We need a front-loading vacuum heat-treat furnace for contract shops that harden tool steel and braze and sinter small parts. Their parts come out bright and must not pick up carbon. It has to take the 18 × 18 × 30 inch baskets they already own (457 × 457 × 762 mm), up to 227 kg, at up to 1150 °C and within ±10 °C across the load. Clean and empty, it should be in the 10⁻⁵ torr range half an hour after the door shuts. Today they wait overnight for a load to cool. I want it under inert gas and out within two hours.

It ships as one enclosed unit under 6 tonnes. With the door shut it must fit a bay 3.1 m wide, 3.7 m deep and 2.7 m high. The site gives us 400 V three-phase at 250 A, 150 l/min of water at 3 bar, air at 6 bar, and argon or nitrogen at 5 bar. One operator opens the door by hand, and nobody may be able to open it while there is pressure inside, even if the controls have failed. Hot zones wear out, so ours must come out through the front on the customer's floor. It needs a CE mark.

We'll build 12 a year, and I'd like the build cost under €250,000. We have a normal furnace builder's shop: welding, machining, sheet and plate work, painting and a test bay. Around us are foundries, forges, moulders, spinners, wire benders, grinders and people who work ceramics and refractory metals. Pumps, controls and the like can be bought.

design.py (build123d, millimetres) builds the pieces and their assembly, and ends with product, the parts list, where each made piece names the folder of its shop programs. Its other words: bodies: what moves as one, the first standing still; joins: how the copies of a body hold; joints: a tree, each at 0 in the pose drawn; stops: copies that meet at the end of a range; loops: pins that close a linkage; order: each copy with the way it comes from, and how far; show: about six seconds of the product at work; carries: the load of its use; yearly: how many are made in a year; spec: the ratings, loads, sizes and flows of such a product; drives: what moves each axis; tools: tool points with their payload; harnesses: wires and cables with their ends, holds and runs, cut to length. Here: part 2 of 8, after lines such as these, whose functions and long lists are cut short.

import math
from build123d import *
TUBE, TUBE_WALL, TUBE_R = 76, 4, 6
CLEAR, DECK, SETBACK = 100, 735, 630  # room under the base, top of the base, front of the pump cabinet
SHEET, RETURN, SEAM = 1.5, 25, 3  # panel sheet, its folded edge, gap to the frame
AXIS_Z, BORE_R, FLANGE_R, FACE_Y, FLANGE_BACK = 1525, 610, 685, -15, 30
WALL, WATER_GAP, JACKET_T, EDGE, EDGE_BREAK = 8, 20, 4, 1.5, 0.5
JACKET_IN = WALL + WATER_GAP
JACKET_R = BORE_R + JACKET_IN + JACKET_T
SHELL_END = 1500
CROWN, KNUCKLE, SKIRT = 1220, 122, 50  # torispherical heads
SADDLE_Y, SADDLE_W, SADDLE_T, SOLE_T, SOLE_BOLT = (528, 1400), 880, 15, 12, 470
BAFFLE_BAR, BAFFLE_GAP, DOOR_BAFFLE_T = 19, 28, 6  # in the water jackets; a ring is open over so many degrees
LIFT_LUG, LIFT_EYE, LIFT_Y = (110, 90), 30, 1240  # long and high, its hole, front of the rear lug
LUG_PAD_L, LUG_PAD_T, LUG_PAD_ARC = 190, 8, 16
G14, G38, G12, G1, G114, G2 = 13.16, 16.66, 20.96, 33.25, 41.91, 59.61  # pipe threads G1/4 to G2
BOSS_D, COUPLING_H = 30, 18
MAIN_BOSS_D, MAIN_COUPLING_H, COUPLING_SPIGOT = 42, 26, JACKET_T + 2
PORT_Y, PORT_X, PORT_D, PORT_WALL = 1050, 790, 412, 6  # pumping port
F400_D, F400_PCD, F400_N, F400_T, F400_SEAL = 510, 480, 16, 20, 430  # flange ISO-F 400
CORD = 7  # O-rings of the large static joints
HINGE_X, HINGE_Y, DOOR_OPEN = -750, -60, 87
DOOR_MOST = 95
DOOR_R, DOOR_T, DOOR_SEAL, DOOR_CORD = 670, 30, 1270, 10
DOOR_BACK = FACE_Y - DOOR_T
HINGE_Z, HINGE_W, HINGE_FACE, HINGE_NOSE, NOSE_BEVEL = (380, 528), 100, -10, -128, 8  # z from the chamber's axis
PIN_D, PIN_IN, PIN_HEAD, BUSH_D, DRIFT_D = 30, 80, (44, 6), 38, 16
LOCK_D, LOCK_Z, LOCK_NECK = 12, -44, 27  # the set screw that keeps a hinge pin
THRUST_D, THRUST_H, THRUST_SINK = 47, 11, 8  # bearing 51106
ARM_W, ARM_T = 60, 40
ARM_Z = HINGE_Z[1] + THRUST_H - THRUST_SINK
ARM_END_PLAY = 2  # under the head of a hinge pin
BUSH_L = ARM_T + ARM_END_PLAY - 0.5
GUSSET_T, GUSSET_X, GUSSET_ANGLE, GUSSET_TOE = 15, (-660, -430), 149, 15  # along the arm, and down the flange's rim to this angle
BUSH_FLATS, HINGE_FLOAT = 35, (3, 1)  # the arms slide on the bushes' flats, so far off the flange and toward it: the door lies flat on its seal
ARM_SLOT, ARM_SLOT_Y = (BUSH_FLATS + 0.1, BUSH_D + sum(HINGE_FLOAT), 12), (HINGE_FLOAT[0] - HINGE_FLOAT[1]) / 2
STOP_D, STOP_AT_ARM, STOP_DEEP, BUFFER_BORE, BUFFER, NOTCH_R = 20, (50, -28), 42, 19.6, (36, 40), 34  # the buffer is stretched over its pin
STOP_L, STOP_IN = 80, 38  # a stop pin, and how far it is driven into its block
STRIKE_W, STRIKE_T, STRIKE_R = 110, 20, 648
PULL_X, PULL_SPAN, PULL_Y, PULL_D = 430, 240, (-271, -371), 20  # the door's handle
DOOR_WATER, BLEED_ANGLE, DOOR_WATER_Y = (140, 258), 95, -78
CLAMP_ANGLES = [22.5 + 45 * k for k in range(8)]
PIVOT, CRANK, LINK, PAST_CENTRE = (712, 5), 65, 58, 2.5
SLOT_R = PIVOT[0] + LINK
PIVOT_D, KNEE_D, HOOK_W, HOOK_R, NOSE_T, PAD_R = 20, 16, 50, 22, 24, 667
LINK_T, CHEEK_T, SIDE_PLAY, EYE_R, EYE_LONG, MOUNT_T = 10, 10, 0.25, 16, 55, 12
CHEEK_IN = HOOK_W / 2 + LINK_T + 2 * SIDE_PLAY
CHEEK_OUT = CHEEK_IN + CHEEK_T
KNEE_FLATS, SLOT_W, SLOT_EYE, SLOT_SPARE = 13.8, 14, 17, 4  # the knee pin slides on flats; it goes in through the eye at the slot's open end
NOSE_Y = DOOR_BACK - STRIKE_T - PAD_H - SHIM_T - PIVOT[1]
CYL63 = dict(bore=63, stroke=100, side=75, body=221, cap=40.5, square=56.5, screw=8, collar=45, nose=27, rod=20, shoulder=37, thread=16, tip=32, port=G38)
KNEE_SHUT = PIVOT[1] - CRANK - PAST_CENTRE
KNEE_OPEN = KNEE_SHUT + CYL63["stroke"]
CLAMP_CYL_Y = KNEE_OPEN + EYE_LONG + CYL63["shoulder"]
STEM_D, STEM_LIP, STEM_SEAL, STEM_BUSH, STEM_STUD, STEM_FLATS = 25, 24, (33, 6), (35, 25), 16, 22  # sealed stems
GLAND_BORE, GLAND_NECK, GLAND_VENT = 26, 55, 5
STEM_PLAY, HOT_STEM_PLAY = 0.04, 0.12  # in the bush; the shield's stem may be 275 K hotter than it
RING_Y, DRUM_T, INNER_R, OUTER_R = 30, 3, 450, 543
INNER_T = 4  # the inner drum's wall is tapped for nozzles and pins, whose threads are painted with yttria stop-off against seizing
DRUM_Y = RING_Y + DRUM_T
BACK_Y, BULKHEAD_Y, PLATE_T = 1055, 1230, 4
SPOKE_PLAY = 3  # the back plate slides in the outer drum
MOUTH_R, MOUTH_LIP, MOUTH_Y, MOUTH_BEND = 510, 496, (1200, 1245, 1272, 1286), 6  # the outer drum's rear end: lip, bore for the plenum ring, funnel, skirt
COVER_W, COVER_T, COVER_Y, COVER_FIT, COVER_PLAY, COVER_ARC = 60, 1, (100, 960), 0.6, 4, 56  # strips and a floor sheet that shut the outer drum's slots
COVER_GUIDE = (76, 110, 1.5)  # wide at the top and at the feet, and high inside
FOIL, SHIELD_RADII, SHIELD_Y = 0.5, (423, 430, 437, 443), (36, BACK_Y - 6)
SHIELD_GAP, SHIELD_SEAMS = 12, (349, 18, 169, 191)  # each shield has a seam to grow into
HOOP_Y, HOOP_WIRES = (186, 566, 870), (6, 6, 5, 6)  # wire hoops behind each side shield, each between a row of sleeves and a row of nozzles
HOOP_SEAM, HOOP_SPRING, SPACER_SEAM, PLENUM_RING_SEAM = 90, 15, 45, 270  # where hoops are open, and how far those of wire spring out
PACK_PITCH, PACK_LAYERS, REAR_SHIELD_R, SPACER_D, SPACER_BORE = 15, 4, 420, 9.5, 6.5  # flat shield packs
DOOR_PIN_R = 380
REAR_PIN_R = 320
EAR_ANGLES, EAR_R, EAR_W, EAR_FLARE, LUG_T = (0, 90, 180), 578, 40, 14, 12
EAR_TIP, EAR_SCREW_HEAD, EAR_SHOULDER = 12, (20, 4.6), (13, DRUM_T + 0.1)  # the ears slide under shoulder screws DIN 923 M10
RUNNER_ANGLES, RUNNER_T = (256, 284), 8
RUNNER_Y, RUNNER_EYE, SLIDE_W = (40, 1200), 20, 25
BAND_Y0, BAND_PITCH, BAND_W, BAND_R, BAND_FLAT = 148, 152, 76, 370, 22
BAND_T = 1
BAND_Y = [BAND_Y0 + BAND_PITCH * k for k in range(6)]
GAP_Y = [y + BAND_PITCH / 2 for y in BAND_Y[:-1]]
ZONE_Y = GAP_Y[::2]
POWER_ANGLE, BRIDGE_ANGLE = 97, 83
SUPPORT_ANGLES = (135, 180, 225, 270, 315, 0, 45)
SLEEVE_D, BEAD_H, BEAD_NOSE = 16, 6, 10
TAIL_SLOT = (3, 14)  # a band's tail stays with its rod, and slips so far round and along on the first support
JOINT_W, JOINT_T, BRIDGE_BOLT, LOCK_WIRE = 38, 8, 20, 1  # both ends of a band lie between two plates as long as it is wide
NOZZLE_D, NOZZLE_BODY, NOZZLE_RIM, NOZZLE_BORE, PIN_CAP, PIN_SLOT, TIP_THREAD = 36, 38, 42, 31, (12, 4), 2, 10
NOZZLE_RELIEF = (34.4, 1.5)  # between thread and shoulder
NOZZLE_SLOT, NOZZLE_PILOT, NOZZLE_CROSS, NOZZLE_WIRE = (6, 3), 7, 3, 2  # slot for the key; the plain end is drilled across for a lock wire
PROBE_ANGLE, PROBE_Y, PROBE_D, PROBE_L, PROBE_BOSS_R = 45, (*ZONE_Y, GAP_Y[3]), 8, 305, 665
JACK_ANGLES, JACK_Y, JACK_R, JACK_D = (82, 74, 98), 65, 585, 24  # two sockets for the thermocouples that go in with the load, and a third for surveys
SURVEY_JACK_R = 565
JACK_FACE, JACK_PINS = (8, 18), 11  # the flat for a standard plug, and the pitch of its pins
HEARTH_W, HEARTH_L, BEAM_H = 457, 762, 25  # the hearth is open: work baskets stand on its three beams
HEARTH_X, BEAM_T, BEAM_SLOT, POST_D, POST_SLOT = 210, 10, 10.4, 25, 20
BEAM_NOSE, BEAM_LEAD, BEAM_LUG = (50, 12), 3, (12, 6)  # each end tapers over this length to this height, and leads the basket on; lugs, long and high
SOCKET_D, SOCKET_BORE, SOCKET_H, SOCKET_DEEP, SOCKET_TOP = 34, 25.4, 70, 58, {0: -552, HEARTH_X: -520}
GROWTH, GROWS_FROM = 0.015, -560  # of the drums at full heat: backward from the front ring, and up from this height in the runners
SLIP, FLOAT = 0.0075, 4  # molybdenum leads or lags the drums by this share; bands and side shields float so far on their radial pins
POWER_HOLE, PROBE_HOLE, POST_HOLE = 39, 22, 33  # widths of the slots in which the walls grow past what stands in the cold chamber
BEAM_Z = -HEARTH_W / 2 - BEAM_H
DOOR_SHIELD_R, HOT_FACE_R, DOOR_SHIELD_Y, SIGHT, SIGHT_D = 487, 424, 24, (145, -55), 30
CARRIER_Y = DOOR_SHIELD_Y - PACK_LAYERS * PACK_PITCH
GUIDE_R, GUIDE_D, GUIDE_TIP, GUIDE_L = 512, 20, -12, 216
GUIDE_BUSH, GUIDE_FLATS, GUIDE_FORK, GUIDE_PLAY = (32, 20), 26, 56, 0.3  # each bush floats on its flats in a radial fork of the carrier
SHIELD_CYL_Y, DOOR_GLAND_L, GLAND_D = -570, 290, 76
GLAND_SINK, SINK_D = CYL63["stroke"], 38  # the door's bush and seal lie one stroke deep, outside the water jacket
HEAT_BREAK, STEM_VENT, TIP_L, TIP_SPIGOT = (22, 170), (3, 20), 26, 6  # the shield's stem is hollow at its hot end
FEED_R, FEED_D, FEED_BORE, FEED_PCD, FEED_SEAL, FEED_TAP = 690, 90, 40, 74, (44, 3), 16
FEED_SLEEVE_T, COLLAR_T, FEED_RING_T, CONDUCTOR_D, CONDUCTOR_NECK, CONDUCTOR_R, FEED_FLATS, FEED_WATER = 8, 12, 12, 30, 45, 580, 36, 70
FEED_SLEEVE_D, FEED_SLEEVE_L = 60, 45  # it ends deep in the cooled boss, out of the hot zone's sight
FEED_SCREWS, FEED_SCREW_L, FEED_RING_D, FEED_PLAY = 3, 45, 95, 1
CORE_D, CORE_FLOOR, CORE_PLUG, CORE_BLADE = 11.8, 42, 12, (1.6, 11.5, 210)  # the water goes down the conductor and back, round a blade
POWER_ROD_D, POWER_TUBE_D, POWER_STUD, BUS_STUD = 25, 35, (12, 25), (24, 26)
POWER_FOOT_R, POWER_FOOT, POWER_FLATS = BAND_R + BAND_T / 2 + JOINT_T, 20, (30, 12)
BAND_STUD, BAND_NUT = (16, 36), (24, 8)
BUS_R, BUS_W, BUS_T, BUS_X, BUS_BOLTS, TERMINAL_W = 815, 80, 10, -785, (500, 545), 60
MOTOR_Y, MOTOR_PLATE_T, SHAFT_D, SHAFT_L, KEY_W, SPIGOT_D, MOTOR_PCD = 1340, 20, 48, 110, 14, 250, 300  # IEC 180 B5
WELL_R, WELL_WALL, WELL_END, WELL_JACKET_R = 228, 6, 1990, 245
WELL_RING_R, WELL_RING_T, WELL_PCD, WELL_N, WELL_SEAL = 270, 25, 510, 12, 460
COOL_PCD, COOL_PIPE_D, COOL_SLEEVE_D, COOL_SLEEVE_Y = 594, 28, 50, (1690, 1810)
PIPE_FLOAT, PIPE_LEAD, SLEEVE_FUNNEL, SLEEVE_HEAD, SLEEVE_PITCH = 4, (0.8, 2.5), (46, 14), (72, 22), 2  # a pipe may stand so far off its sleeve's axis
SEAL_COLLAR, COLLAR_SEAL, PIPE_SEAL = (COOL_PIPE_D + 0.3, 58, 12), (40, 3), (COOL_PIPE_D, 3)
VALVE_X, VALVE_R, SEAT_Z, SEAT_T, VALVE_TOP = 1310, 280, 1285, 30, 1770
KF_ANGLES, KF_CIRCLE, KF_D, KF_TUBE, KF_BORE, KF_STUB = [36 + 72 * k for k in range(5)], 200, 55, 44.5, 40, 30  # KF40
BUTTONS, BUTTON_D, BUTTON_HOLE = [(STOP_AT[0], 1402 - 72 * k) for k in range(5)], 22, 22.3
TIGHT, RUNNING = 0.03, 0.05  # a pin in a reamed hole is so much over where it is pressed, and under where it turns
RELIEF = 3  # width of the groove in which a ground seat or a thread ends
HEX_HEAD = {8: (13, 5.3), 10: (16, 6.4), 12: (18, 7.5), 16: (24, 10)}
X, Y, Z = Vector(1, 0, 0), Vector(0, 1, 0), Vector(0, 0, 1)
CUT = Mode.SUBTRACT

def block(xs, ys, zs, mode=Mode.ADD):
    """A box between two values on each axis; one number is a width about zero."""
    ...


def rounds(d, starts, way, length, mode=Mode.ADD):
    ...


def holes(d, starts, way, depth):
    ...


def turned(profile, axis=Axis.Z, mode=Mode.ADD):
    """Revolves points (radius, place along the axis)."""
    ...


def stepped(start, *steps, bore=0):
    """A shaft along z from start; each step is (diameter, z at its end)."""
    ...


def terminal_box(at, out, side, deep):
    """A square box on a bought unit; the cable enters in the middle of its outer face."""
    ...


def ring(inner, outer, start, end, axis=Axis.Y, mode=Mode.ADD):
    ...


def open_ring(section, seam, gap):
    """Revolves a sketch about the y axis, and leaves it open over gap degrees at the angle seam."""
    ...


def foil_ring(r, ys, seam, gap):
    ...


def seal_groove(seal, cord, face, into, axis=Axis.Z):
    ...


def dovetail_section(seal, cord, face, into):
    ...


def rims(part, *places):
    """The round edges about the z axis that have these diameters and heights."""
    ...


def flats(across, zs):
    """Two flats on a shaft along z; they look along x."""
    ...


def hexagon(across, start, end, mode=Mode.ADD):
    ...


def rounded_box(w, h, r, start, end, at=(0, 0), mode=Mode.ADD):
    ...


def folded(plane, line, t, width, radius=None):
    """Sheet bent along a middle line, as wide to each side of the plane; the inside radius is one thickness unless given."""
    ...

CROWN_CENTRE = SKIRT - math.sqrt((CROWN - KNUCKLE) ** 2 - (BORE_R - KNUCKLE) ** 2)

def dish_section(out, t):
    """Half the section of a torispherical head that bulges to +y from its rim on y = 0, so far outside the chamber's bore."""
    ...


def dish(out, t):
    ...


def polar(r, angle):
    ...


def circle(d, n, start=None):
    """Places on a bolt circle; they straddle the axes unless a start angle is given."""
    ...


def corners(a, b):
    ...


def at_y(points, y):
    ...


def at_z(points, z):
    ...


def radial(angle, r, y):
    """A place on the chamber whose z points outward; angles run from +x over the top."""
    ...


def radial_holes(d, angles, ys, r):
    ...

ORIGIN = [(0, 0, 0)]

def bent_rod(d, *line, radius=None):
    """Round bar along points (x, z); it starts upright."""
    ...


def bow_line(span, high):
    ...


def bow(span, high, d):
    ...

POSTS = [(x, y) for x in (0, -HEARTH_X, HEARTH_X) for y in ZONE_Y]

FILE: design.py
def rolled_neck(way, length, onto, about):
    """A neck of rolled plate, coped to a round of radius onto; its edge is cut square, in the flat."""
    with BuildPart(mode=Mode.PRIVATE) as core:
        rounds(PORT_D, ORIGIN, way, length)
        holes(2 * onto, [-PORT_D * about], about, 2 * PORT_D)
    with BuildPart() as neck:
        thicken(core.faces().filter_by(GeomType.CYLINDER).sort_by(SortBy.AREA)[-1], -PORT_WALL)
    return neck.part


PORT_L, NECK_L = PORT_X - F400_T, VALVE_X - PORT_X - F400_T


def make_port_tube():
    return rolled_neck(X, PORT_L, BORE_R, Y)


def make_port_flange():
    with BuildPart() as flange:  # ISO-F 400, tapped, with the seal's groove
        stepped(-F400_T, (F400_D, 0), bore=PORT_D - 2 * PORT_WALL)
        seal_groove(F400_SEAL, CORD, 0, -1)
        holes(12, at_z(circle(F400_PCD, F400_N), 0), -Z, F400_T)
    return flange.part


def coupling(port, boss, high):
    with BuildPart() as socket:
        stepped(-COUPLING_SPIGOT, (boss, 0), (boss + 6, high), bore=port)
    return socket.part


def make_water_coupling():
    return coupling(G12, BOSS_D, COUPLING_H)  # port G1/2


def make_main_coupling():
    return coupling(G1, MAIN_BOSS_D, MAIN_COUPLING_H)  # port G1


def wall_boss(d, bore, port):
    """Passes jacket and shell, and takes a screwed gland."""
    with BuildPart() as boss:
        stepped(BORE_R - 3 - PROBE_BOSS_R, (d, JACKET_R - PROBE_BOSS_R), (d + 6, 0), bore=bore)
        holes(port, ORIGIN, -Z, COUPLING_H)
    return boss.part


def make_probe_boss():
    return wall_boss(BOSS_D, PROBE_D + 2, G12)  # port G1/2


def make_jack_boss():
    return wall_boss(MAIN_BOSS_D, JACK_D + 2, G1)  # port G1


FEED_HOLES = circle(FEED_PCD, FEED_SCREWS)


def make_feed_boss():
    with BuildPart() as boss:
        stepped(BORE_R - 4 - FEED_R, (FEED_D, 0), bore=FEED_BORE)
        seal_groove(*FEED_SEAL, 0, -1)
        holes(8, at_z(FEED_HOLES, 0), -Z, FEED_TAP)
    return boss.part


SLEEVE_BORE = COOL_PIPE_D + 2 * PIPE_FLOAT


def make_pipe_sleeve():
    (head, long), (mouth, deep), inner = SLEEVE_HEAD, SLEEVE_FUNNEL, COOL_SLEEVE_Y[0] - COOL_SLEEVE_Y[1]
    with BuildPart() as sleeve:  # threaded M72 x 2 for the gland nut; a funnel leads the pipe in
        stepped(inner, (COOL_SLEEVE_D, -long), (head, 0), bore=SLEEVE_BORE)
        chamfer(rims(sleeve, (head, 0)), EDGE)
        turned([(SLEEVE_BORE / 2, inner), (mouth / 2, inner), (SLEEVE_BORE / 2, inner + deep)], mode=CUT)
        seal_groove(*COLLAR_SEAL, 0, -1)
    return sleeve.part


def make_saddle():
    with BuildPart() as saddle:
        block(SADDLE_W, SADDLE_T, (DECK + SOLE_T - AXIS_Z, -490))
        ring(0, JACKET_R, -SADDLE_T, SADDLE_T, mode=CUT)
        holes(110, [(s * 320, -SADDLE_T, -675) for s in (-1, 1)], Y, 2 * SADDLE_T)
    return saddle.part


def make_saddle_sole():
    with BuildPart() as sole:
        rounded_box(2 * SOLE_BOLT + 60, TUBE, 5, 0, SOLE_T)
        holes(18, [(s * SOLE_BOLT, 0, 0) for s in (-1, 1)], Z, SOLE_T)
    return sole.part


def make_lifting_lug():
    long, high = LIFT_LUG
    with BuildPart() as lug:
        with BuildSketch(Plane.YZ) as outline:
            Polygon((0, 0), (long, 0), (long - LIFT_EYE, high), (0, high), align=None)
            fillet(outline.vertices().group_by(Axis.Y)[-1], LIFT_EYE)
            with Locations((high / 2, high - LIFT_EYE - 5)):
                Circle(LIFT_EYE / 2, mode=CUT)
        extrude(amount=SADDLE_T / 2, both=True)
    return lug.part


def make_lug_pad():
    with BuildPart() as pad:  # spreads the rear lug's pull over the jacket
        with BuildSketch():
            with Locations((JACKET_R + LUG_PAD_T / 2, 0)):
                Rectangle(LUG_PAD_T, LUG_PAD_L)
        revolve(axis=Axis.Y, revolution_arc=LUG_PAD_ARC)
    return pad.part


def make_slide_rail():
    with BuildPart() as rail:
        block(SLIDE_W, (0, BULKHEAD_Y - DRUM_Y), (0, LUG_T))
    return rail.part


SLIDE_TOP = math.sqrt(BORE_R**2 - SLIDE_W**2 / 4) - LUG_T


def make_wall_lug():
    with BuildPart() as lug:
        with BuildSketch(Plane.XZ):
            Polygon((-EAR_W / 2, -14), (EAR_W / 2, -14), (EAR_W, BORE_R - EAR_R), (-EAR_W, BORE_R - EAR_R), align=None)
            with Locations((0, -EAR_R)):
                Circle(BORE_R, mode=Mode.INTERSECT)
            Circle(5, mode=CUT)
        extrude(amount=-LUG_T)
    return lug.part


def make_motor_well():
    with BuildPart() as well:
        ring(WELL_R - WELL_WALL, WELL_R, MOTOR_Y + WELL_RING_T - WELL_END, 0)
    return well.part


WELL_WATER = ((270, WELL_END - 150), (90, WELL_END - 50))
WELL_JACKET_Y = SHELL_END + CROWN_CENTRE + math.sqrt((CROWN + JACKET_IN + JACKET_T) ** 2 - (WELL_JACKET_R - JACKET_T) ** 2)


def make_well_jacket():
    with BuildPart() as jacket:
        ring(WELL_JACKET_R - JACKET_T, WELL_JACKET_R, WELL_JACKET_Y - WELL_END, 0)
        for angle, y in WELL_WATER:
            radial_holes(BOSS_D, [angle], [y - WELL_END], WELL_JACKET_R)
    return jacket.part


def make_well_ring():
    with BuildPart() as flange:
        ring(WELL_R - WELL_WALL, WELL_RING_R, 0, WELL_RING_T)
        holes(12, at_y(circle(WELL_PCD, WELL_N), 0), Y, WELL_RING_T)
    return flange.part


MOTOR_PLATE_BOLTS, EXCHANGER_BOLTS = circle(WELL_PCD, WELL_N)[::2], circle(COOL_PCD, 6, 0)


def make_exchanger_ring():
    with BuildPart() as flange:
        ring(WELL_R, COOL_PCD / 2 + 23, 0, LUG_T)
        holes(10, at_y(EXCHANGER_BOLTS, 0), Y, LUG_T)
    return flange.part


WELL_PORT, COVER_EYE = 40, (0, MOTOR_PLATE_T / 2, WELL_RING_R)
MOTOR_PINS = dict(zip(("U", "V", "W", "PE"), at_z(circle(24, 4), -35)))


def make_well_cover():
    with BuildPart() as cover:
        ring(0, WELL_RING_R, 0, MOTOR_PLATE_T)
        seal_groove(WELL_SEAL, CORD, 0, 1, Axis.Y)
        holes(13.5, at_y(circle(WELL_PCD, WELL_N), 0), Y, MOTOR_PLATE_T)
        holes(WELL_PORT, ORIGIN, Y, MOTOR_PLATE_T)  # M40 x 1.5 for the motor's feedthrough
        holes(10, [COVER_EYE], -Z, 18)  # for an eye bolt
    return cover.part


def make_motor_feedthrough():
    with BuildPart() as feed:
        stepped(-18, (WELL_PORT, 0), (44, 40))
        hexagon(55, 0, 14)
        rounds(6, MOTOR_PINS.values(), Z, 20)
    return feed.part


# ======== Hinge and door

STOP_PIN = Rot(0, 0, -DOOR_MOST) * Pos(*STOP_AT_ARM)
NOTCH = (STOP_AT_ARM[0], STOP_AT_ARM[1] + BUFFER[0] / 2 - NOTCH_R, 0)
STOP_HOLES = [(s * STOP_PIN.position.X, STOP_PIN.position.Y, 0) for s in (-1, 1)]  # for either hand: the lower block is turned over
PIN_TOP = THRUST_H - THRUST_SINK + ARM_T + ARM_END_PLAY
ARM_L, ARM_SEAT = -HINGE_X - 365, (-HINGE_X, DOOR_BACK - HINGE_Y, -ARM_Z)
GUIDES = circle(2 * GUIDE_R, 4, 0)


def make_hinge_plate():
    t = FLANGE_BACK - HINGE_FACE
    with BuildPart() as plate:
        block((HINGE_X - HINGE_W / 2, -450), t, HINGE_Z)
        ring(0, FLANGE_R, -t, t, mode=CUT)
    return plate.part


def make_hinge_block():
    with BuildPart() as hinge:
        block(HINGE_W, (HINGE_NOSE - HINGE_Y, HINGE_FACE - HINGE_Y), (HINGE_Z[0] - HINGE_Z[1], 0))
        chamfer(hinge.edges().filter_by(Axis.Z).group_by(Axis.Y)[0], NOSE_BEVEL)
        holes(THRUST_D + 1, ORIGIN, -Z, THRUST_SINK)
        holes(PIN_D, ORIGIN, -Z, PIN_IN)
        holes(DRIFT_D, ORIGIN, -Z, HINGE_Z[1])
        holes(STOP_D, STOP_HOLES, -Z, STOP_DEEP)
        holes(LOCK_D, [(0, 0, LOCK_Z)], X, HINGE_W)
    return hinge.part


def make_hinge_pin():
    shank, top = PIN_D - RUNNING, PIN_TOP + PIN_HEAD[1]
    with BuildPart() as pin:
        stepped(-PIN_IN, (shank, LOCK_Z - 7), (LOCK_NECK, LOCK_Z + 7), (shank, PIN_TOP - RELIEF), (PIN_D - 1, PIN_TOP), (PIN_HEAD[0], top))
        chamfer(rims(pin, (shank, -PIN_IN), (PIN_HEAD[0], top)), 1.5)
    return pin.part


def make_stop_pin():
    with BuildPart() as pin:  # pressed into its block
        stepped(0, (STOP_D + TIGHT, STOP_IN), (STOP_D, STOP_L))
        chamfer(pin.edges().group_by(Axis.Z)[0] + pin.edges().group_by(Axis.Z)[-1], 2)
    return pin.part


def make_upper_arm():
    with BuildPart() as arm:
        stepped(0, (ARM_W, ARM_T))
        block((0, ARM_L), ARM_W, (0, ARM_T))
        holes(2 * DOOR_R, [ARM_SEAT], Y, ARM_W)  # seat on the flange's rim and back
        rounded_box(*ARM_SLOT, 0, ARM_T, (0, ARM_SLOT_Y), CUT)
        holes(2 * NOTCH_R, [NOTCH], Z, ARM_T)  # meets the buffer
    return arm.part


def make_lower_arm():
    with BuildPart() as arm:
        add(make_upper_arm())
        mirror(about=Plane.XY, mode=Mode.REPLACE)
    return arm.part


def make_arm_gusset():
    (outer, inner), toe = GUSSET_X, [polar(DOOR_R + s * GUSSET_TOE, GUSSET_ANGLE) for s in (1, -1)]
    with BuildPart() as gusset:  # spreads an arm's moment along the flange's rim
        with BuildSketch(Plane.XZ):
            Polygon((inner, ARM_Z), (outer, ARM_Z), (outer, ARM_Z - GUSSET_TOE), *toe, (inner, toe[1][1]), align=None)
            Circle(DOOR_R, mode=CUT)
        extrude(amount=GUSSET_T / 2, both=True)
    return gusset.part


def make_hinge_bush():
    with BuildPart() as sleeve:  # longer than the arm is thick, so that only the thrust bearing carries the door
        stepped(0, (BUSH_D, BUSH_L), bore=PIN_D)
        flats(BUSH_FLATS, (0, BUSH_L))
    return sleeve.part


def make_door_buffer():
    return bush(BUFFER_BORE, *BUFFER)


def make_thrust_seat():
    with BuildPart() as seat:  # housing washer and ball cage
        stepped(0, (THRUST_D, 3.75), (THRUST_D - 2, THRUST_H - 3.75), bore=PIN_D + 2)
    return seat.part


def make_thrust_washer():
    with BuildPart() as washer:
        stepped(THRUST_H - 3.75, (THRUST_D - 0.2, THRUST_H), bore=PIN_D)
    return washer.part


def make_door_flange():
    with BuildPart() as flange:
        ring(BORE_R, DOOR_R, -DOOR_T, 0)
        chamfer(flange.edges().filter_by(GeomType.CIRCLE).group_by(Axis.Y)[-1], EDGE)
        chamfer(flange.edges().filter_by(GeomType.CIRCLE).group_by(Axis.Y)[0].sort_by(SortBy.RADIUS)[-1], EDGE_BREAK)
        turned(dovetail_section(DOOR_SEAL, DOOR_CORD, 0, -1), Axis.Y, CUT)
    return flange.part


def door_dish(out, t):
    dish(out, t)
    holes(GLAND_D, ORIGIN, Y, CROWN)
    holes(KF_TUBE, [(-SIGHT[0], 0, SIGHT[1])], Y, CROWN)


def make_door_head():
    with BuildPart() as head:
        door_dish(0, WALL)
        holes(GUIDE_D, at_y(GUIDES, 0), Y, CROWN)
    return head.part


def make_door_jacket():
    with BuildPart() as head:
        door_dish(JACKET_IN, JACKET_T)
        holes(PULL_D, [(-PULL_X, 0, s * PULL_SPAN / 2) for s in (-1, 1)], Y, CROWN)
        radial_holes(BOSS_D, [180 - a for a in (*DOOR_WATER, BLEED_ANGLE)], [DOOR_BACK - DOOR_WATER_Y], JACKET_R)
    return head.part


def make_door_baffle():
    with BuildPart() as baffle:  # from rim to gland, between inlet and outlet: the water goes the long way round
        extrude(dish_section(WALL, BAFFLE_BAR), DOOR_BAFFLE_T / 2, both=True)
        block(GLAND_D + 2 * WALL, (0, CROWN), DOOR_BAFFLE_T, CUT)
    return baffle.part


def make_door_handle():
    with BuildPart() as handle:
        bow(PULL_SPAN, PULL_Y[0] - PULL_Y[1], PULL_D)
    return handle.part


SIGHT_Y, SIGHT_L, SIGHT_TUBE, SIGHT_WALL = -375, 60, 1.75 * IN, 2


def make_sight_tube():
    return bush(SIGHT_TUBE - 2 * SIGHT_WALL, SIGHT_TUBE, SIGHT_L)


def make_strike():
    with BuildPart() as strike:
        ring(STRIKE_R, FLANGE_R, -STRIKE_T, 0)
        block((0, FLANGE_R + 1), 4 * STRIKE_T, STRIKE_W, Mode.INTERSECT)
    return strike.part


def make_guide_rod():
    with BuildPart() as rod:
        stepped(-GUIDE_L, (GUIDE_D, 0))
        chamfer(rod.edges().group_by(Axis.Z)[-1], 2)
    return rod.part


def gland(cylinder, length, sink=0):
    """Carries an ISO 15552 cylinder on z = 0; lip seal and bush are sunk so far into its inner end, and the room behind the seal is vented."""
    with BuildPart() as housing:
        stepped(0, (round(1.42 * cylinder["square"]) + 22, MOUNT_T), (cylinder["collar"] + 14, GLAND_NECK), (GLAND_D, length), bore=GLAND_BORE)
        holes(cylinder["collar"] + 0.2, ORIGIN, Z, GLAND_NECK)
        holes(STEM_BUSH[0], [(0, 0, length)], -Z, sink + STEM_BUSH[1])
        holes(STEM_SEAL[0], [(0, 0, length)], -Z, sink + STEM_BUSH[1] + STEM_SEAL[1])
        if sink:
            holes(SINK_D, [(0, 0, length)], -Z, sink)
        chamfer(rims(housing, (GLAND_D, length), (STEM_BUSH[0], length - sink), (cylinder["collar"] + 0.2, 0)), 1)
        holes(cylinder["screw"] + 1, at_z(corners(cylinder["square"], cylinder["square"]), 0), Z, MOUNT_T)
        holes(GLAND_VENT, [(0, 0, GLAND_NECK - 10)], Y, GLAND_D)
    return housing.part


def make_door_gland():
    return gland(CYL63, DOOR_GLAND_L, GLAND_SINK)


def stem_shank(cylinder, d, length):
    """Screws onto a cylinder's rod at z = 0, where it has a lead-in for the seal."""
    turned([(0, 0), (d / 2 - 1, 0), (d / 2, 1), (d / 2, length), (0, length)])
    holes(cylinder["thread"], ORIGIN, Z, cylinder["tip"] + 3)


def stem_stud(shoulder, stud):
    """A stem ends in a stud, with flats for a spanner behind its shoulder."""
    r, neck, end = STEM_STUD / 2, shoulder + RELIEF, shoulder + stud
    turned([(0, shoulder), (r - 1.5, shoulder), (r - 1.5, neck), (r, neck), (r, end - 1.4), (r - 1.4, end), (0, end)])
    flats(STEM_FLATS, (shoulder - 22, shoulder - 6))


SHIELD_STEM_Y = SHIELD_CYL_Y + CYL63["shoulder"] + CYL63["stroke"]
SHIELD_STEM_D, SHIELD_STEM_L, TIP_STUD = STEM_D - HOT_STEM_PLAY, CARRIER_Y - PLATE_T - TIP_L - SHIELD_STEM_Y, 16


def make_shield_stem():
    with BuildPart() as rod:  # the thin wall keeps the carrier's heat from bush and seal
        stem_shank(CYL63, SHIELD_STEM_D, SHIELD_STEM_L)
        holes(HEAT_BREAK[0], [(0, 0, SHIELD_STEM_L)], -Z, HEAT_BREAK[1])
        holes(STEM_VENT[0], [(0, 0, SHIELD_STEM_L - STEM_VENT[1])], X, STEM_D)
    return rod.part


def make_stem_tip():
    with BuildPart() as tip:  # welded into the shield's stem
        stepped(-TIP_SPIGOT, (HEAT_BREAK[0] - RUNNING, 0), (SHIELD_STEM_D, TIP_L))
        stem_stud(TIP_L, TIP_STUD)
    return tip.part


DOOR_MIDDLE, REAR_MIDDLE = circle(140, 2, 0), [(0, 0)]
DOOR_PINS, REAR_PINS = circle(2 * DOOR_PIN_R, 6, 0) + DOOR_MIDDLE, circle(2 * REAR_PIN_R, 6) + REAR_MIDDLE


def make_shield_carrier():
    with BuildPart() as carrier:
        with BuildSketch(Plane.XZ):
            Circle(DOOR_SHIELD_R)
            with PolarLocations(GUIDE_R + GUIDE_BUSH[0] / 2, len(GUIDES)):
                RectangleRounded(GUIDE_FORK, GUIDE_FORK, 8, align=(Align.MAX, Align.CENTER))
                SlotCenterToCenter(GUIDE_BUSH[0] + 2 * math.ceil(GROWTH * GUIDE_R), GUIDE_FLATS + GUIDE_PLAY, mode=CUT)
            with Locations(*DOOR_PINS):
                Circle(3, mode=CUT)
            with Locations(SIGHT):
                Circle(SIGHT_D / 2, mode=CUT)
            Circle(8.25, mode=CUT)
        extrude(amount=PLATE_T)
    return carrier.part


def make_guide_bush():
    d, long = GUIDE_BUSH
    with BuildPart() as sleeve:
        stepped(-long / 2, (d, long / 2), bore=GUIDE_D + 0.5)
        flats(GUIDE_FLATS, PLATE_T + GUIDE_PLAY)
    return sleeve.part


def make_shield_rim():
    with BuildPart() as rim:
        ring(DOOR_SHIELD_R - SHEET, DOOR_SHIELD_R, 0, PACK_LAYERS * PACK_PITCH)
    return rim.part


def make_shield_ring():
    with BuildPart() as face:  # bright; it closes on the hot zone's front ring
        ring(HOT_FACE_R + 4, DOOR_SHIELD_R - SHEET, -SHEET, 0)
    return face.part


def flat_shield(r, pins, t):
    """A disc of foil; it slips on its pins in slots that point at its middle."""
    with BuildSketch(Plane.XZ) as disc:
        Circle(r)
        for u, v in pins:
            with Locations((u, v)):
                SlotOverall(SPACER_BORE + round(2 * SLIP * math.hypot(u, v)), SPACER_BORE, rotation=math.degrees(math.atan2(v, u)), mode=CUT)
    extrude(disc.sketch, t)


def door_foil(half=0):
    with BuildPart() as foil:
        flat_shield(HOT_FACE_R, DOOR_PINS, FOIL)
        holes(SIGHT_D, at_y([SIGHT], 0), -Y, FOIL)
        if half:
            block((half, half * BORE_R), 2, 2 * BORE_R, Mode.INTERSECT)  # the hot face has a seam to grow into
    return foil.part


def make_door_shield():
    return door_foil()


def make_door_backing_shield():
    return door_foil()


def make_door_face_left():
    return door_foil(-1)


def make_door_face_right():
    return door_foil(1)


def make_bleed_cock():
    with BuildPart() as cock:
        stepped(-12, (G12, 0), (18, 52), (8, 62), (26, 72))
        hexagon(24, 0, 30)
    return cock.part


def make_hose_bulkhead():
    with BuildPart() as fitting:
        stepped(-40, (14, -20), (BUTTON_D, 0), (14, 30), bore=9)
        hexagon(30, 0, 12)
        holes(9, ORIGIN, Z, 12)
    return fitting.part


# ======== Clamps: x is the radius, z lies across the clamp

# Swing of hook and links from shut to open, from the triangle of crank, link and knee.
REACH = math.hypot(LINK, KNEE_OPEN - PIVOT[1])
HOOK_OPEN = 90 + math.degrees(math.atan2(KNEE_OPEN - PIVOT[1], LINK) - math.acos((CRANK**2 + REACH**2 - LINK**2) / (2 * CRANK * REACH)))
HOOK = Pos(*PIVOT) * Rot(0, 0, HOOK_OPEN)
CRANK_PIN = (HOOK * Pos(0, -CRANK)).position
LINK_OPEN = math.degrees(math.atan2(KNEE_OPEN - CRANK_PIN.Y, SLOT_R - CRANK_PIN.X))


def make_cheek():
    rim, back, front = math.sqrt(FLANGE_R**2 - CHEEK_IN**2), CLAMP_CYL_Y - MOUNT_T, KNEE_SHUT - 22
    with BuildPart() as cheek:
        with BuildSketch():
            Polygon((rim, FACE_Y + 3), (SLOT_R - 22, front), (SLOT_R + 28, front), (SLOT_R + 28, back), (SLOT_R - 34, back), (STRIKE_R, 70), (STRIKE_R, FLANGE_BACK), (rim, FLANGE_BACK), align=None)
            with Locations(PIVOT):
                Circle(PIVOT_D / 2, mode=CUT)
            with Locations((SLOT_R, (KNEE_SHUT + KNEE_OPEN) / 2)):
                SlotCenterToCenter(CYL63["stroke"] + 2 * SLOT_SPARE, SLOT_W, rotation=90, mode=CUT)
            with Locations((SLOT_R, KNEE_OPEN)):
                Circle(SLOT_EYE / 2, mode=CUT)
        extrude(amount=CHEEK_T / 2, both=True)
    return cheek.part


def make_cylinder_plate():
    with BuildPart() as plate:  # front face of an ISO 15552 cylinder 63
        rounded_box(80, 2 * CHEEK_OUT, 3, 0, MOUNT_T)
        holes(CYL63["collar"] + 0.5, ORIGIN, Z, MOUNT_T)
        holes(9, at_z(corners(CYL63["square"], CYL63["square"]), 0), Z, MOUNT_T)
    return plate.part


def make_hook():
    pad, top = PAD_R - PIVOT[0], NOSE_Y - NOSE_T
    with BuildPart() as hook:
        with BuildSketch() as outline:
            Polygon((HOOK_R, 0), (-HOOK_R, 0), (-HOOK_R, NOSE_Y), (pad - 13, NOSE_Y), (pad - 13, top), (HOOK_R, top), align=None)
            for corner, r in (((HOOK_R, top), 30), ((pad - 13, top), 6), ((-HOOK_R, NOSE_Y), 11)):
                fillet(outline.vertices().sort_by_distance((*corner, 0))[0], r)
            Circle(HOOK_R)
            Circle(PIVOT_D / 2, mode=CUT)
            with Locations((0, -CRANK)):
                Circle(KNEE_D / 2, mode=CUT)
        extrude(amount=HOOK_W / 2, both=True)
        holes(12, [(pad, NOSE_Y, 0)], -Y, NOSE_T)
    return hook.part

def make_link():
    with BuildPart() as link:
        with BuildSketch():
            with Locations((LINK / 2, 0)):
                SlotCenterToCenter(LINK, 2 * EYE_R)
            with Locations((0, 0), (LINK, 0)):
                Circle(KNEE_D / 2, mode=CUT)
        extrude(amount=LINK_T / 2, both=True)
    return link.part


def make_rod_eye():
    with BuildPart() as eye:
        block(2 * EYE_R, (0, EYE_LONG), HOOK_W)
        Cylinder(EYE_R, HOOK_W)
        Cylinder(KNEE_D / 2, HOOK_W, mode=CUT)
        holes(CYL63["thread"], [(0, EYE_LONG, 0)], -Y, CYL63["tip"] + 3)  # rod end M16 x 1.5
    return eye.part


def make_pivot_pin():
    with BuildPart() as pin:  # pressed into the cheek under its head
        stepped(-CHEEK_OUT, (PIVOT_D - RUNNING, CHEEK_IN), (PIVOT_D + TIGHT, CHEEK_OUT - 1), (PIVOT_D - 0.6, CHEEK_OUT), (PIVOT_D + 5, CHEEK_OUT + 2))
        chamfer(pin.edges().group_by(Axis.Z)[0], 1)
    return pin.part


def link_pin(half):
    """Pressed in at its middle; the links turn on its ends."""
    with BuildPart() as pin:
        stepped(-half, (KNEE_D - RUNNING, -HOOK_W / 4), (KNEE_D + TIGHT, HOOK_W / 4), (KNEE_D - RUNNING, half))
        chamfer(pin.edges().group_by(Axis.Z)[0] + pin.edges().group_by(Axis.Z)[-1], 1)
    return pin.part


def make_knee_pin():
    with BuildPart() as pin:
        add(link_pin(CHEEK_OUT))
        for s in (-1, 1):
            flats(KNEE_FLATS, (s * (CHEEK_IN - 2 * SIDE_PLAY), s * CHEEK_OUT))
    return pin.part


def make_crank_pin():
    return link_pin(CHEEK_IN - 2 * SIDE_PLAY)


def switch_socket(c, side):
    """The end switches of a cylinder end in a block with a socket M8 to each side."""
    return (side * 18, c["side"] / 2 + 8, -c["cap"] - 15), side * X


def cylinder_body(c):
    """Front face on z = 0, the rod toward +z, the ports toward +y."""
    with BuildPart() as body:
        rounded_box(c["side"] - 3, c["side"] - 3, 12, -c["body"], 0)
        for z in (-c["cap"], -c["body"]):
            rounded_box(c["side"], c["side"], 7, z, z + c["cap"])
            holes(c["port"], [(0, c["side"] / 2, z + c["cap"] / 2)], -Y, 10)
        stepped(-c["body"] - 4, (c["collar"], c["nose"]))
        terminal_box(*switch_socket(c, 1), 20, 36)
        holes(c["bore"], [(0, 0, -c["cap"])], -Z, c["body"] - 2 * c["cap"])
        holes(c["rod"] + 0.1, [(0, 0, c["nose"])], -Z, c["nose"] + c["cap"])
        holes(c["screw"], at_z(corners(c["square"], c["square"]), 0), -Z, 16)
    return body.part


def cylinder_rod(c):
    with BuildPart() as rod:
        stepped(c["cap"] - c["body"], (c["bore"] - 0.1, -c["cap"] - c["stroke"]), (c["rod"], c["shoulder"]), (c["thread"], c["shoulder"] + c["tip"]))
    return rod.part


# ======== Hot zone


def slipping(ys, slip=SLIP):
    """From and to along the axis: a side shield is held at the middle row of nozzles, and slips either way past all else."""
    return [tuple(y + s * math.ceil(slip * abs(y - ZONE_Y[1])) for s in (-1, 1)) for y in ys]


def growing(ys, slip):
    """From and to along the axis: so much of a wall moves past what stands in the cold chamber."""
    return [(first - math.ceil(GROWTH * (y - RING_Y)), last) for y, (first, last) in zip(ys, slipping(ys, slip))]


def passages(slip=0):
    """Width, angles and spans of the slots for power tubes and thermocouples."""
    return [(POWER_HOLE, [POWER_ANGLE], growing(BAND_Y, slip)), (PROBE_HOLE, [PROBE_ANGLE], growing(PROBE_Y, slip))]


def post_passes(slip=0):
    return [(x, *growing([y], slip)) for x, y in POSTS]


def axial_slot(wide, span, x=0):
    with Locations((x, sum(span) / 2)):
        SlotOverall(span[1] - span[0] + wide, wide, rotation=90)


def make_front_ring():
    with BuildPart() as front:
        with BuildSketch(Plane.XZ):
            Circle(OUTER_R)
            with Locations(*[Location(polar(EAR_R + EAR_TIP, a), a) for a in EAR_ANGLES]):
                RectangleRounded(2 * EAR_W, EAR_W, 8, align=(Align.MAX, Align.CENTER))
            for a in EAR_ANGLES:
                Polygon(polar(OUTER_R - 1, a - EAR_FLARE), polar(EAR_R, a), polar(OUTER_R - 1, a + EAR_FLARE), align=None)
                screw = Vector(polar(EAR_R, a))
                SlotCenterPoint(screw - (screw - Y * GROWS_FROM) * GROWTH / 2, screw, EAR_SHOULDER[0] + 0.5, mode=CUT)
            Circle(INNER_R, mode=CUT)
        extrude(amount=DRUM_T)
    return front.part


SUPPORT_ROWS = [(SUPPORT_ANGLES, BAND_Y), ([BRIDGE_ANGLE], ZONE_Y)]
DRUM_THREADS = [(NOZZLE_D, CLAMP_ANGLES, GAP_Y), *((6, angles, ys) for angles, ys in SUPPORT_ROWS)]
SHIELD_OPENINGS = [*passages(SLIP), (NOZZLE_BODY + 1, CLAMP_ANGLES, slipping(GAP_Y)), *((SLEEVE_D + 2, angles, slipping(ys)) for angles, ys in SUPPORT_ROWS)]
OUTER_DRUM_Y = (DRUM_Y, MOUTH_Y[-1] - PLATE_T)


def wall_slots(r, openings, posts):
    for wide, angles, spans in openings:
        with BuildSketch(*[Plane(radial(a, r, 0)) for a in angles]) as slots:
            for span in spans:
                axial_slot(wide, span)
        extrude(slots.sketch, 15, both=True, mode=CUT)
    with BuildSketch() as slots:
        for x, span in posts:
            axial_slot(POST_HOLE, span, x)
    extrude(slots.sketch, -BORE_R, mode=CUT)


def make_inner_drum():
    with BuildPart() as drum:
        ring(INNER_R, INNER_R + INNER_T, DRUM_Y, BACK_Y)
        wall_slots(INNER_R, passages(), post_passes())
        for pattern in DRUM_THREADS:
            radial_holes(*pattern, INNER_R)
    return drum.part


def side_shield(layer):
    r = SHIELD_RADII[layer]
    with BuildPart() as shield:
        foil_ring(r, SHIELD_Y, SHIELD_SEAMS[layer], math.degrees(SHIELD_GAP / r))
        wall_slots(r, SHIELD_OPENINGS, post_passes(SLIP))
    return shield.part


def make_first_side_shield():
    return side_shield(0)


def make_second_side_shield():
    return side_shield(1)


def make_third_side_shield():
    return side_shield(2)


def make_side_backing_shield():
    return side_shield(3)


HOOP_RADII = [r - d / 2 for r, d in zip((*SHIELD_RADII[1:], INNER_R), HOOP_WIRES)]


def shield_hoop(layer):
    """An open hoop of wire that keeps a side shield off the next; it springs outward."""
    r = HOOP_RADII[layer]
    with BuildPart() as hoop:
        with BuildSketch(mode=Mode.PRIVATE) as section:
            with Locations((r, 0)):
                Circle(HOOP_WIRES[layer] / 2)
        open_ring(section.sketch, HOOP_SEAM, math.degrees(SHIELD_GAP / r))
    return hoop.part


def make_first_shield_hoop():
    return shield_hoop(0)


def make_second_shield_hoop():
    return shield_hoop(1)


def make_third_shield_hoop():
    return shield_hoop(2)


def make_backing_shield_hoop():
    return shield_hoop(3)


def make_outer_drum():
    with BuildPart() as drum:
        ring(OUTER_R - DRUM_T, OUTER_R, *OUTER_DRUM_Y)
        wall_slots(OUTER_R, passages(), post_passes())
    return drum.part


def mouth_line():
    """The middle of the sheet, as (radius, y)."""
    bore, skirt = MOUTH_R + DRUM_T / 2, OUTER_R - 1.5 * DRUM_T
    with BuildLine(mode=Mode.PRIVATE) as middle:
        FilletPolyline((MOUTH_LIP, MOUTH_Y[0]), *zip((bore, bore, skirt, skirt), MOUTH_Y), radius=MOUTH_BEND + DRUM_T / 2)
    return middle.line


def make_drum_mouth():
    with BuildPart() as mouth:  # keeps the drum round; its funnel finds the plenum ring and closes it
        with BuildSketch() as section:
            trace(mouth_line(), DRUM_T)
        revolve(section.sketch, Axis.Y)
    return mouth.part


def slot_cover(d, ys):
    """It stays with the tubes that pass through it, and the drum grows under it: the middle one places it, and the first keeps it in line."""
    first, *others = sorted(ys)
    middle = others.pop(len(ys) // 2 - 1)
    with BuildPart() as strip:
        block(COVER_W, COVER_Y, (0, COVER_T))
        holes(d + COVER_FIT, [(0, middle, 0)], Z, COVER_T)
        holes(d + COVER_PLAY, [(0, y, 0) for y in others], Z, COVER_T)
        with BuildSketch() as slot:
            axial_slot(d + COVER_FIT, (first - COVER_PLAY / 2, first + COVER_PLAY / 2))
        extrude(slot.sketch, COVER_T, mode=CUT)
    return strip.part


def make_power_slot_cover():
    return slot_cover(POWER_TUBE_D, BAND_Y)


def make_probe_slot_cover():
    return slot_cover(PROBE_D, PROBE_Y)


def make_cover_guide():
    top, feet, high = COVER_GUIDE
    half = [(top / 2, high + SHEET / 2), (feet / 2, math.sqrt((OUTER_R + SHEET / 2) ** 2 - feet**2 / 4) - OUTER_R)]
    with BuildPart() as guide:  # the gas presses the strip against its window
        folded(Plane.XZ.offset(-sum(COVER_Y) / 2), [(-x, z) for x, z in half[::-1]] + half, SHEET, COVER_Y[1] - COVER_Y[0])
        with BuildSketch() as window:
            axial_slot(POWER_HOLE, (growing(BAND_Y, 0)[0][0], BAND_Y[-1]))
        extrude(window.sketch, high + SHEET, mode=CUT)
    return guide.part


FLOOR_COVER_R, FLOOR_COVER_Y = OUTER_R - DRUM_T - FOIL, (DRUM_Y + 2, BACK_Y - 2)


def make_post_slot_cover():
    with BuildPart() as sheet:  # lies in the outer drum, and stays with the hearth's posts
        foil_ring(FLOOR_COVER_R, FLOOR_COVER_Y, 90, 360 - COVER_ARC)
        holes(POST_D + COVER_PLAY, at_z(POSTS, 0), -Z, BORE_R)
    return sheet.part


def make_back_plate():
    with BuildPart() as plate:  # its lowest spoke stands on the outer drum, the others have room to grow, and the gas passes between them
        with BuildSketch(Plane.XZ):
            with PolarLocations(0, 4, 0, 180):
                Rectangle(2 * OUTER_R, 50)
            with Locations((0, -SPOKE_PLAY)):
                Circle(OUTER_R - DRUM_T - SPOKE_PLAY, mode=Mode.INTERSECT)
            Circle(INNER_R + 2 * DRUM_T)
            with Locations(*REAR_PINS):
                Circle(3, mode=CUT)
        extrude(amount=-PLATE_T)
    return plate.part


def make_runner():
    high = SLIDE_TOP - OUTER_R
    with BuildPart() as runner:  # by its eye the hot zone is winched out onto a cart
        block(RUNNER_T, RUNNER_Y, (0, high))
        chamfer(runner.edges().filter_by(Axis.X).group_by(Axis.Z)[-1], 6)
        holes(RUNNER_EYE, [(-RUNNER_T, RUNNER_Y[0] + 1.5 * RUNNER_EYE, high / 2)], X, 2 * RUNNER_T)
    return runner.part


def make_rear_shield():
    with BuildPart() as foil:
        flat_shield(REAR_SHIELD_R, REAR_PINS, -FOIL)
    return foil.part


def make_rear_backing_shield():
    return make_rear_shield()


def make_shield_spacer():
    return bush(SPACER_BORE, SPACER_D, PACK_PITCH - FOIL)


DOOR_HOOP_R, REAR_HOOP_R = (r - SPACER_BORE / 2 - FOIL for r in (DOOR_PIN_R, REAR_PIN_R))


def spacer_hoop(r):
    """Strip on edge between two flat shields; it springs out against their ring of pins."""
    with BuildPart() as hoop:
        foil_ring(r, (0, PACK_PITCH - FOIL), SPACER_SEAM, math.degrees(SHIELD_GAP / r))
    return hoop.part


def make_door_spacer_hoop():
    return spacer_hoop(DOOR_HOOP_R)


def make_rear_spacer_hoop():
    return spacer_hoop(REAR_HOOP_R)


def headed_pin(length):
    """A slotted molybdenum pin, threaded M6 at its tip."""
    with BuildPart() as pin:
        stepped(-length, (6, 0), PIN_CAP)
        block(PIN_SLOT, PIN_CAP[0], (PIN_CAP[1] - PIN_SLOT, PIN_CAP[1]), CUT)
    return pin.part


SHIELD_PIN_L = PACK_LAYERS * PACK_PITCH + PLATE_T + 2
BAND_IN, BAND_OUT = BAND_R - BAND_T / 2, BAND_R + BAND_T / 2
BEAD_R, SLEEVE_R = BAND_IN - FLOAT, BAND_OUT + FLOAT
BRIDGE_R = BEAD_R + JOINT_T + BAND_T / 2
SUPPORT_PIN_L = INNER_R + INNER_T + 2.5 - BEAD_R + BEAD_H
NOZZLE_SEAT = INNER_R - SHIELD_RADII[0] + FLOAT
NOZZLE_R, NOZZLE_L = math.sqrt(INNER_R**2 - (NOZZLE_BODY / 2) ** 2) - NOZZLE_SEAT, NOZZLE_SEAT + INNER_T + 2
NOZZLE_CROSS_Z = NOZZLE_L + NOZZLE_PILOT / 2
NOZZLE_CROSS_HOLES = at_z(circle(NOZZLE_RELIEF[0], 6), NOZZLE_CROSS_Z)
HAIRPIN_R, HAIRPIN_HALF = polar(NOZZLE_R + NOZZLE_CROSS_Z, CLAMP_ANGLES[0])
HAIRPIN_Y = GAP_Y[0] - NOZZLE_RIM
HAIRPIN = bow_line(2 * HAIRPIN_HALF, BACK_Y + PLATE_T + NOZZLE_WIRE / 2 - HAIRPIN_Y)


def make_shield_pin():
    return headed_pin(SHIELD_PIN_L)


def make_support_pin():
    return headed_pin(SUPPORT_PIN_L)


def make_nozzle():
    (neck, long), (wide, deep) = NOZZLE_RELIEF, NOZZLE_SLOT
    with BuildPart() as nozzle:  # screws M36 x 1 into the inner drum up to its shoulder; its rim keeps the shields
        stepped(-2, (NOZZLE_RIM, 0), (NOZZLE_BODY, NOZZLE_SEAT), (neck, NOZZLE_SEAT + long), (NOZZLE_D, NOZZLE_L), (neck, NOZZLE_L + NOZZLE_PILOT), bore=NOZZLE_BORE)
        block(wide, NOZZLE_RIM, (-2, deep - 2), CUT)
        for u, v, z in NOZZLE_CROSS_HOLES:
            holes(NOZZLE_CROSS, [(0, 0, z)], (u, v, 0), NOZZLE_D)
    return nozzle.part


def make_nozzle_wire():
    with BuildPart() as wire:  # through two rows of nozzles behind the drum: they can neither turn nor drop out
        bent_rod(NOZZLE_WIRE, *HAIRPIN)
    return wire.part


def make_heater_band():
    seats = [*((a, BAND_R) for a in (POWER_ANGLE, *SUPPORT_ANGLES)), (BRIDGE_ANGLE, BRIDGE_R)]
    line = [(Rot(0, 0, a) * Pos(r, s * BAND_FLAT)).position for a, r in seats for s in (-1, 1)]
    eye, (around, along) = BEAD_NOSE + 0.5, TAIL_SLOT
    with BuildPart() as band:
        folded(Plane.XZ, line, BAND_T, BAND_W, 10)
        radial_holes(BAND_STUD[0] + 2, [POWER_ANGLE], [0], BAND_R)
        with BuildSketch(Plane(radial(SUPPORT_ANGLES[0], BAND_R, 0))) as slot:
            with Locations((around / 2, along / 2)):
                RectangleRounded(eye + around, eye + along, eye / 2)
        extrude(slot.sketch, BAND_T, both=True, mode=CUT)
        radial_holes(eye, SUPPORT_ANGLES[1:], [0], BAND_R)
        radial_holes(8.5, [BRIDGE_ANGLE], [-BRIDGE_BOLT, BRIDGE_BOLT], BRIDGE_R)
    return band.part


def make_terminal_plate():
    with BuildPart() as plate:  # two clamp a band's tail on the power rod's stud
        rounded_box(JOINT_W, BAND_W, 3, 0, JOINT_T)
        holes(BAND_STUD[0] + 1, ORIGIN, Z, JOINT_T)
    return plate.part


BRIDGE_HOLES = [(0, s * BAND_PITCH / 2 + t * BRIDGE_BOLT) for s in (-1, 1) for t in (-1, 1)]


def bridge_bar(middle_hole, bolt_hole):
    with BuildPart() as bar:
        rounded_box(JOINT_W, BAND_PITCH + BAND_W, 3, 0, JOINT_T)
        holes(middle_hole, ORIGIN, Z, JOINT_T)
        holes(bolt_hole, at_z(BRIDGE_HOLES, 0), Z, JOINT_T)
    return bar.part


def make_bridge():
    return bridge_bar(BEAD_NOSE + 1, 9)  # puts the two bands of a zone in series, and lies on a bead


def make_bridge_clamp():
    return bridge_bar(SLEEVE_D + 2, 8)  # tapped; it lies on the bands' other side


def make_heater_bolt():
    across, high = HEX_HEAD[8]
    with BuildPart() as bolt:
        add(hex_bolt(8, 20))
        holes(LOCK_WIRE + 0.2, [(0, -across, high / 2)], Y, 2 * across)
    return bolt.part


LOCK_LOOP, LOCK_BEND = [(12, -1), (12, -33), (0, -33), (0, 33), (12, 33), (12, 1)], 5


def make_bolt_wire():
    with BuildPart() as wire:  # through the heads of two bolts; its ends are twisted together
        bent_rod(LOCK_WIRE, *LOCK_LOOP, radius=LOCK_BEND)
    return wire.part


def make_support_sleeve():
    return bush(6.5, SLEEVE_D, INNER_R - SLEEVE_R - 0.1)


def make_support_bead():
    with BuildPart() as bead:
        stepped(-BEAD_H, (22, 0), (BEAD_NOSE, SLEEVE_R - BEAD_R), bore=6.5)
    return bead.part


POWER_ROD_L = CONDUCTOR_R - POWER_FOOT_R


def make_power_rod():
    tip, (stud, long) = POWER_ROD_L + POWER_STUD[1], BAND_STUD
    with BuildPart() as rod:
        stepped(-long, (stud, -RELIEF), (stud - 3, 0), (POWER_TUBE_D, POWER_FOOT), (POWER_ROD_D, POWER_ROD_L), (POWER_STUD[0] - 3, POWER_ROD_L + RELIEF), (POWER_STUD[0], tip))
        chamfer(rims(rod, (stud, -long), (POWER_STUD[0], tip)), 1.4)
        flats(POWER_FLATS[0], (0, POWER_FLATS[1]))
    return rod.part


def make_power_tube():
    return bush(POWER_ROD_D + 0.5, POWER_TUBE_D, POWER_ROD_L - POWER_FOOT - 0.3)


def make_hearth_socket():
    with BuildPart() as socket:  # welded into the chamber's floor; its closed end stands in the water
        stepped(-SOCKET_H, (SOCKET_D, 0))
        holes(SOCKET_BORE, ORIGIN, -Z, SOCKET_DEEP)
    return socket.part


def hearth_post(x):
    seat = BEAM_Z - SOCKET_TOP[x] + SOCKET_DEEP
    with BuildPart() as post:
        stepped(0, (POST_D, seat + POST_SLOT))
        block(BEAM_SLOT, POST_D, (seat, seat + POST_SLOT), CUT)
    return post.part


def make_middle_hearth_post():
    return hearth_post(0)


def make_side_hearth_post():
    return hearth_post(HEARTH_X)


def make_hearth_beam():
    tip, (taper, nose), beside = HEARTH_L / 2, BEAM_NOSE, POST_D / 2 + 0.3
    with BuildPart() as beam:
        with BuildSketch(Plane.YZ):
            Polygon((0, 0), (tip - taper, 0), (tip, BEAM_H - nose), (tip, BEAM_H - BEAM_LEAD), (tip - BEAM_LEAD, BEAM_H), (0, BEAM_H), align=None)
            with Locations((beside, 0)):
                Rectangle(*BEAM_LUG, align=(Align.MIN, Align.MAX))  # the lugs straddle the middle post
            mirror(about=Plane.YZ)
        extrude(amount=BEAM_T / 2, both=True)
    return beam.part


def make_thermocouple():
    with BuildPart() as probe:
        stepped(-PROBE_L, (PROBE_D, -14), (G12, 0), (14, 40), (48, 85))
        hexagon(27, 0, 12)
    return probe.part


def thermocouple_jack(r):
    tip, (face, high) = r - PROBE_BOSS_R, JACK_FACE
    with BuildPart() as jack:  # its socket is turned toward the door before the gland is tightened
        stepped(tip, (JACK_D, -14), (G1, 0), (16, 30))
        hexagon(41, 0, 12)
        block(JACK_D, (-JACK_D, -face), (tip, tip + high), CUT)
        holes(4, [(s * JACK_PINS / 2, -face, tip + high / 2) for s in (-1, 1)], Y, 15)
    return jack.part


def make_load_jack():
    return thermocouple_jack(JACK_R)


def make_survey_jack():
    return thermocouple_jack(SURVEY_JACK_R)


# ======== Heater supply

COLLAR_TOP = FEED_SLEEVE_T + COLLAR_T
STUD_TOP = BUS_R - FEED_R + BUS_STUD[1]
CORE_L = STUD_TOP + FEED_R - CONDUCTOR_R - CORE_FLOOR


def feed_sleeve(stock):
    """Collar, sleeve and boss bear hard on each other, so that the grooves alone set the O-rings' squeeze."""
    with BuildPart() as sleeve:
        stepped(-FEED_SLEEVE_L, (FEED_BORE - FEED_PLAY + 2 * stock, -stock), (FEED_SLEEVE_D, FEED_SLEEVE_T + stock), bore=CONDUCTOR_D + FEED_PLAY)
        for face in {FEED_SLEEVE_T + stock, FEED_SLEEVE_T}:
            seal_groove(*FEED_SEAL, face, -1)
    return sleeve.part


def make_feed_sleeve():
    return feed_sleeve(0)
